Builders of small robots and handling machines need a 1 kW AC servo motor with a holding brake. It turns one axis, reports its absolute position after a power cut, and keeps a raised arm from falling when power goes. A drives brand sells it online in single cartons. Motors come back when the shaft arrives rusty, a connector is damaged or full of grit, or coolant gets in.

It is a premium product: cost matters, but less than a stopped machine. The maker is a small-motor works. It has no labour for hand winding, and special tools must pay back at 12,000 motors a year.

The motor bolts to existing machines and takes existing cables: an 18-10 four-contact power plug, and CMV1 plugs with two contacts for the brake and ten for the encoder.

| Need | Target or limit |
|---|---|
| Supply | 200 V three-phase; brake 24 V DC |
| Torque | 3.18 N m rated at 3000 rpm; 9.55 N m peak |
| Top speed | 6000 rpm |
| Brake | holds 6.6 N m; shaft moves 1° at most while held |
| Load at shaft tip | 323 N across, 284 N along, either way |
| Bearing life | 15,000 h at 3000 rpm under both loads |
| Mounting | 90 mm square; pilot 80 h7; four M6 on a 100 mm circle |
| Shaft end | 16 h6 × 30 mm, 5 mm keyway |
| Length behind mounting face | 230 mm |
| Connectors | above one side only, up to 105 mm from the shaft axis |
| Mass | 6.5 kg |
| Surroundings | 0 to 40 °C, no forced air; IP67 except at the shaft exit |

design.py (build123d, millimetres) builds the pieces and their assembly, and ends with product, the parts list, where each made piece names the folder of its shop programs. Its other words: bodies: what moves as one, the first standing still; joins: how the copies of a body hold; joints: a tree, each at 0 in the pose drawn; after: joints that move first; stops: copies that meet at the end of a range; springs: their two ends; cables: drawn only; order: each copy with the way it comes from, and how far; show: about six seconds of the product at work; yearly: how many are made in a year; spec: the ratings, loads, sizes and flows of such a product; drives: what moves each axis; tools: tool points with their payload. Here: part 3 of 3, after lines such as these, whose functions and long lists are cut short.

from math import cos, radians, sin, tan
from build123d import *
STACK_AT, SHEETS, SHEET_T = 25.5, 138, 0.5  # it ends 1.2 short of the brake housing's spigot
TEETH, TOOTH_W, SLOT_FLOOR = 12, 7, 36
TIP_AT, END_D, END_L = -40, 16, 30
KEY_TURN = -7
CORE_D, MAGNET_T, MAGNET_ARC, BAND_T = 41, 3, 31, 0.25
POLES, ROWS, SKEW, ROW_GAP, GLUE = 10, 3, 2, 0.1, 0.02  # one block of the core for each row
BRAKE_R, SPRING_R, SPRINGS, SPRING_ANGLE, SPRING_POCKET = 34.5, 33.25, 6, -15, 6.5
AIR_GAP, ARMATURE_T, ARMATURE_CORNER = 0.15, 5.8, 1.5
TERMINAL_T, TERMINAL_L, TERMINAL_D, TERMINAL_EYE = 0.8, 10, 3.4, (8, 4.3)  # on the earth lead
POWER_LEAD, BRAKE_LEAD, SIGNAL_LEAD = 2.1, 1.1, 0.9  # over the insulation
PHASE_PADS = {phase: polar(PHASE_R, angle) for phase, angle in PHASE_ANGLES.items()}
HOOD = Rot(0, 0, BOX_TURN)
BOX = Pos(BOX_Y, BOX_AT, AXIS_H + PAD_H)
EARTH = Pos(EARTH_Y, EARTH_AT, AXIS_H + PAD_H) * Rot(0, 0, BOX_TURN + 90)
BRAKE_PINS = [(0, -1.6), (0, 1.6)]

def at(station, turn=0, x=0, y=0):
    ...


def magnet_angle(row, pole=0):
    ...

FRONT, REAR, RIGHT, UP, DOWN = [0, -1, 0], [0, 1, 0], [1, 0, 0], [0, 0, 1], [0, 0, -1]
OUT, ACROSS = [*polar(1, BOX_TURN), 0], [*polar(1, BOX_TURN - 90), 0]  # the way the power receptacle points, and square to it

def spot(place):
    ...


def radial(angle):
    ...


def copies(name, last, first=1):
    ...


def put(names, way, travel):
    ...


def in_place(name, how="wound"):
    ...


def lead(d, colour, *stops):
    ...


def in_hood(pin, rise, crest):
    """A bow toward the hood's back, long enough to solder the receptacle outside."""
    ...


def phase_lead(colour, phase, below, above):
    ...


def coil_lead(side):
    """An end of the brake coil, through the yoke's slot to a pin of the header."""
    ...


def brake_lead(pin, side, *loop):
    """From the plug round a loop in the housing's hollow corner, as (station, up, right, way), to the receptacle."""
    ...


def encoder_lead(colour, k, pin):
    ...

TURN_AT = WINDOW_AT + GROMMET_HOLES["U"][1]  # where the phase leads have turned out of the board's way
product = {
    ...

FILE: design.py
    # Supply, all from the amplifier's cabinet, which also holds the breaker, the stop circuit and the brake's surge absorber:
    #   3 x 200 V, 5.6 A (17 A peak): power receptacle A, B, C -> three leads of 1.25 mm2 -> connection board -> coils, in star
    #   earth: power receptacle D -> earth screw on the bare pad -> the hood's bare sole -> toothed washers -> the receptacle's shell
    #   24 V, 0.49 A, through the interlock relay and the stop contact: brake receptacle -> two leads -> plug -> header -> brake coil
    #   5 V, 0.15 A, a 3.6 V battery and an RS-485 pair: encoder receptacle -> five leads -> plug -> encoder board
    "cables": [
        phase_lead("red", "U", [(spot(at(TURN_AT, 0, PHASE_PADS["U"][0], right)), RIGHT) for right in (-2, 7.5)] + [(spot(at(TURN_AT, 0, 39.2, 14.8)), UP)],
                   in_hood("A", (-12, 5, 21), (-2, 5, 36))),
        phase_lead("white", "V", [(spot(at(TURN_AT, 0, 38.5, 9.4)), UP)], in_hood("B", (-10.5, 7, 16.5), (0, 3.5, 27))),
        phase_lead("black", "W", [(spot(at(TURN_AT, 0, 30, 22.3)), radial(-12))], in_hood("C", (-9, -6, 17.5), (1, -5, 27.5))),
        lead(POWER_LEAD, "green", (spot(EARTH * Pos(-TERMINAL_L, 0, TERMINAL_D / 2)), ACROSS), (spot(BOX * HOOD * Pos(-9.8, -6.9, 8.5)), UP),
             *in_hood("D", (-12.5, -1, 23), (-1, -5, 36))),
        *[coil_lead(side) for side in (1, -1)],
        brake_lead(BRAKE_PINS[1], 1, (145, 33, -21.2, REAR), (145, 38.8, -25.9, FRONT), (140.6, 38.5, -21.5, RIGHT), (140.6, 38.5, -18.8, RIGHT)),
        brake_lead(BRAKE_PINS[0], -1, (146, 31.9, -22.9, REAR), (146, 37.9, -27.4, FRONT), (141.5, 37.9, -27.4, FRONT), (137.4, 38.5, -23.3, RIGHT),
                   (137.4, 38.5, -18.8, RIGHT)),
        *[encoder_lead(colour, k, pin) for k, (colour, pin) in enumerate((("red", 3), ("black", 0), ("orange", 1), ("blue", 2), ("violet", 6)))],
    ],
    "order": [
        put("Frame-1", UP, 100),
        put("Stator pin-1", DOWN, 10),
        {"group": "wound stator", "steps": [
            *[put(sheet, REAR, 5) for sheet in copies("Lamination", SHEETS)],
            put(copies("Slot liner", TEETH), REAR, 80),
            put(copies("Tooth insulator", TEETH), FRONT, 10),
            put(copies("Tooth insulator", 2 * TEETH, TEETH + 1), REAR, 10),
            *[in_place(name) for name in copies("Coil", TEETH)],
            put("Connection board-1", REAR, 10),
            in_place("Encapsulation-1", "poured"),
        ]},
        put("@wound stator", REAR, 90),  # into the hot frame, its notch along the pin
        {"group": "rotor and flange", "steps": [
            put("Shaft-1", UP, 30),
            put("Balance ring-1", REAR, 165),  # rings and core go on hot
            {"group": "core", "steps": [put(block, REAR, 5) for block in copies("Rotor core", ROWS)]},
            put("@core", REAR, 160),
            *[put(name, radial(magnet_angle(*divmod(k, POLES)) + MAGNET_ARC / 2), 10) for k, name in enumerate(copies("Magnet", POLES * ROWS))],
            put("Balance ring-2", REAR, 90),
            in_place("Banding-1"),
            put("Encoder key-1", radial(KEY_TURN), 30),
            # only now is the rotor magnetised; then it is balanced to G2.5 on its two rings, with half keys in the empty keyways (ISO 21940-32)
            put("Bearing retainer-1", FRONT, 60),
            put(["Front bearing inner-1", "Front bearing outer-1"], FRONT, 60),
            put("Circlip-1", FRONT, 45),
            put("Front flange-1", FRONT, 60),
            {"group": "carrier", "steps": [put("Seal carrier-1", UP, 80), put("Carrier O-ring-1", REAR, 10)]},
            put("@carrier", FRONT, 45),
            put(copies("Sealing washer", 4), FRONT, 10),
            put(copies("Carrier screw", 4), FRONT, 25),
            put("Flange O-ring-1", REAR, 170),
        ]},
        put("@rotor and flange", FRONT, 175),
        {"group": "housing", "steps": [put("Brake housing-1", UP, 100), put("Housing O-ring-1", FRONT, 10)]},
        put("@housing", REAR, 90),
        put(copies("Lock washer", 4), FRONT, 15),
        put(copies("Tie bolt", 4), FRONT, 110),
        put("Lead grommet-1", UP, 10),  # the phase leads are led up through the window while the housing is still empty
        {"group": "brake magnet", "steps": [put("Brake yoke-1", UP, 80), put("Brake coil-1", REAR, 25), put("Brake header-1", REAR, 15)]},
        put("@brake magnet", REAR, 70),  # it carries no loose lead
        put("Small gasket-1", UP, 10),
        put("Brake receptacle-1", UP, 15),  # its two leads and their plug drop through the hole into the hollow corner
        put(copies("Small screw", 4), UP, 20),
        put("Brake plug-1", REAR, 55),
        put(copies("Brake spring", SPRINGS), REAR, 65),
        put("Brake armature-1", REAR, 45),  # it is pushed onto the poles, and 24 V holds it there until the plate is screwed down
        put(copies("Brake spacer", 3), REAR, 45),
        {"put": ["Hub key-1"], "path": [[5 * v for v in radial(KEY_TURN)], [40 * v for v in REAR]]},
        put("Brake hub-1", REAR, 40),
        put("Circlip-2", REAR, 30),
        put("Friction disc-1", REAR, 40),  # loose and in full view, onto its hub
        put("Brake plate-1", REAR, 35),
        put(copies("Brake screw", 3), REAR, 75),
        put(["Rear bearing inner-1", "Rear bearing outer-1"], REAR, 25),  # pressed by its inner ring
        {"group": "bracket", "steps": [put("Rear bracket-1", UP, 100), put("Bracket O-ring-1", FRONT, 10), put("Wave washer-1", FRONT, 20)]},
        put("@bracket", REAR, 30),  # it slides over the bearing
        put(copies("Sealing washer", 8, 5), REAR, 20),
        put(copies("Bracket screw", 4), REAR, 30),
        put("Earth terminal-1", UP, 10),
        put("Lock washer-5", UP, 10),
        put("Earth screw-1", UP, 15),
        put("Hood O-ring-1", UP, 10),
        put("Connector housing-1", UP, 20),
        put(copies("Washer", 4), UP, 50),
        put(copies("Housing screw", 8, 5), UP, 50),
        put("Power gasket-1", OUT, 10),
        put("Power receptacle-1", OUT, 20),
        put(copies("Toothed washer", 4), OUT, 25),
        put(copies("Power screw", 4), OUT, 25),
        put("Encoder frame-1", REAR, 20),
        put(copies("Encoder screw", 3), REAR, 25),
        {"group": "code wheel", "steps": [put("Encoder hub-1", UP, 30), put("Code disc-1", REAR, 5), put("Counter magnet-1", REAR, 5)]},
        put("@code wheel", REAR, 25),
        put("Hub screw-1", REAR, 20),
        {"group": "sensor", "steps": [put("Encoder board-1", UP, 60), put("Board header-1", REAR, 5)]},
        put("@sensor", REAR, 10),
        put(copies("Board screw", 3), REAR, 12),
        put("Encoder plug-1", REAR, 10),  # the motor is now run once: the board stores the rotor's offset and what is left of the disc's runout
        put("Cover O-ring-1", REAR, 35),
        {"group": "cover", "steps": [
            put("Encoder cover-1", UP, 100),
            put("Small gasket-2", UP, 10),
            put("Encoder receptacle-1", UP, 15),
            put(copies("Small screw", 8, 5), UP, 20),
        ]},
        put("@cover", REAR, 40),
        put(copies("Housing screw", 4), REAR, 45),
        put("Oil seal-1", FRONT, 40),
        put("Rating plate-1", RIGHT, 10),
        put("Power cap-1", OUT, 20),
        put(copies("Small cap", 2), UP, 12),
        in_place("Shaft film-1"),
        in_place("Rubber band-1"),
    ],
    "show": [
        {"move": {"brake": AIR_GAP}, "seconds": 0.5},
        {"move": {"shaft": 90}, "seconds": 0.7},
        {"move": {"shaft": -90}, "seconds": 1},
        {"move": {"shaft": 1080}, "seconds": 3.3, "steady": True},
        {"move": {"brake": 0}, "seconds": 0.5},
    ],
    "spec": {
        "grams": 5900, "volts": 200, "watts": 1000, "ip": 67,  # with its plugs on, and not where the shaft comes out
        "mates": [["Front flange-1", "PCD 100"]],
        "loads": [{"on": "Shaft-1", "newtons": 323, "way": [0, 0, -1], "at": spot(at(TIP_AT))},
                  {"on": "Shaft-1", "newtons": 284, "way": REAR, "at": spot(at(TIP_AT))},
                  {"joint": "shaft", "newton_metres": 9.55}],
        "work": [{"drive": "brake", "by": "motor", "out": "brake", "travel": AIR_GAP, "newtons": 0, "rated": 850}],  # a magnet, hot and at 21.6 V
    },
}
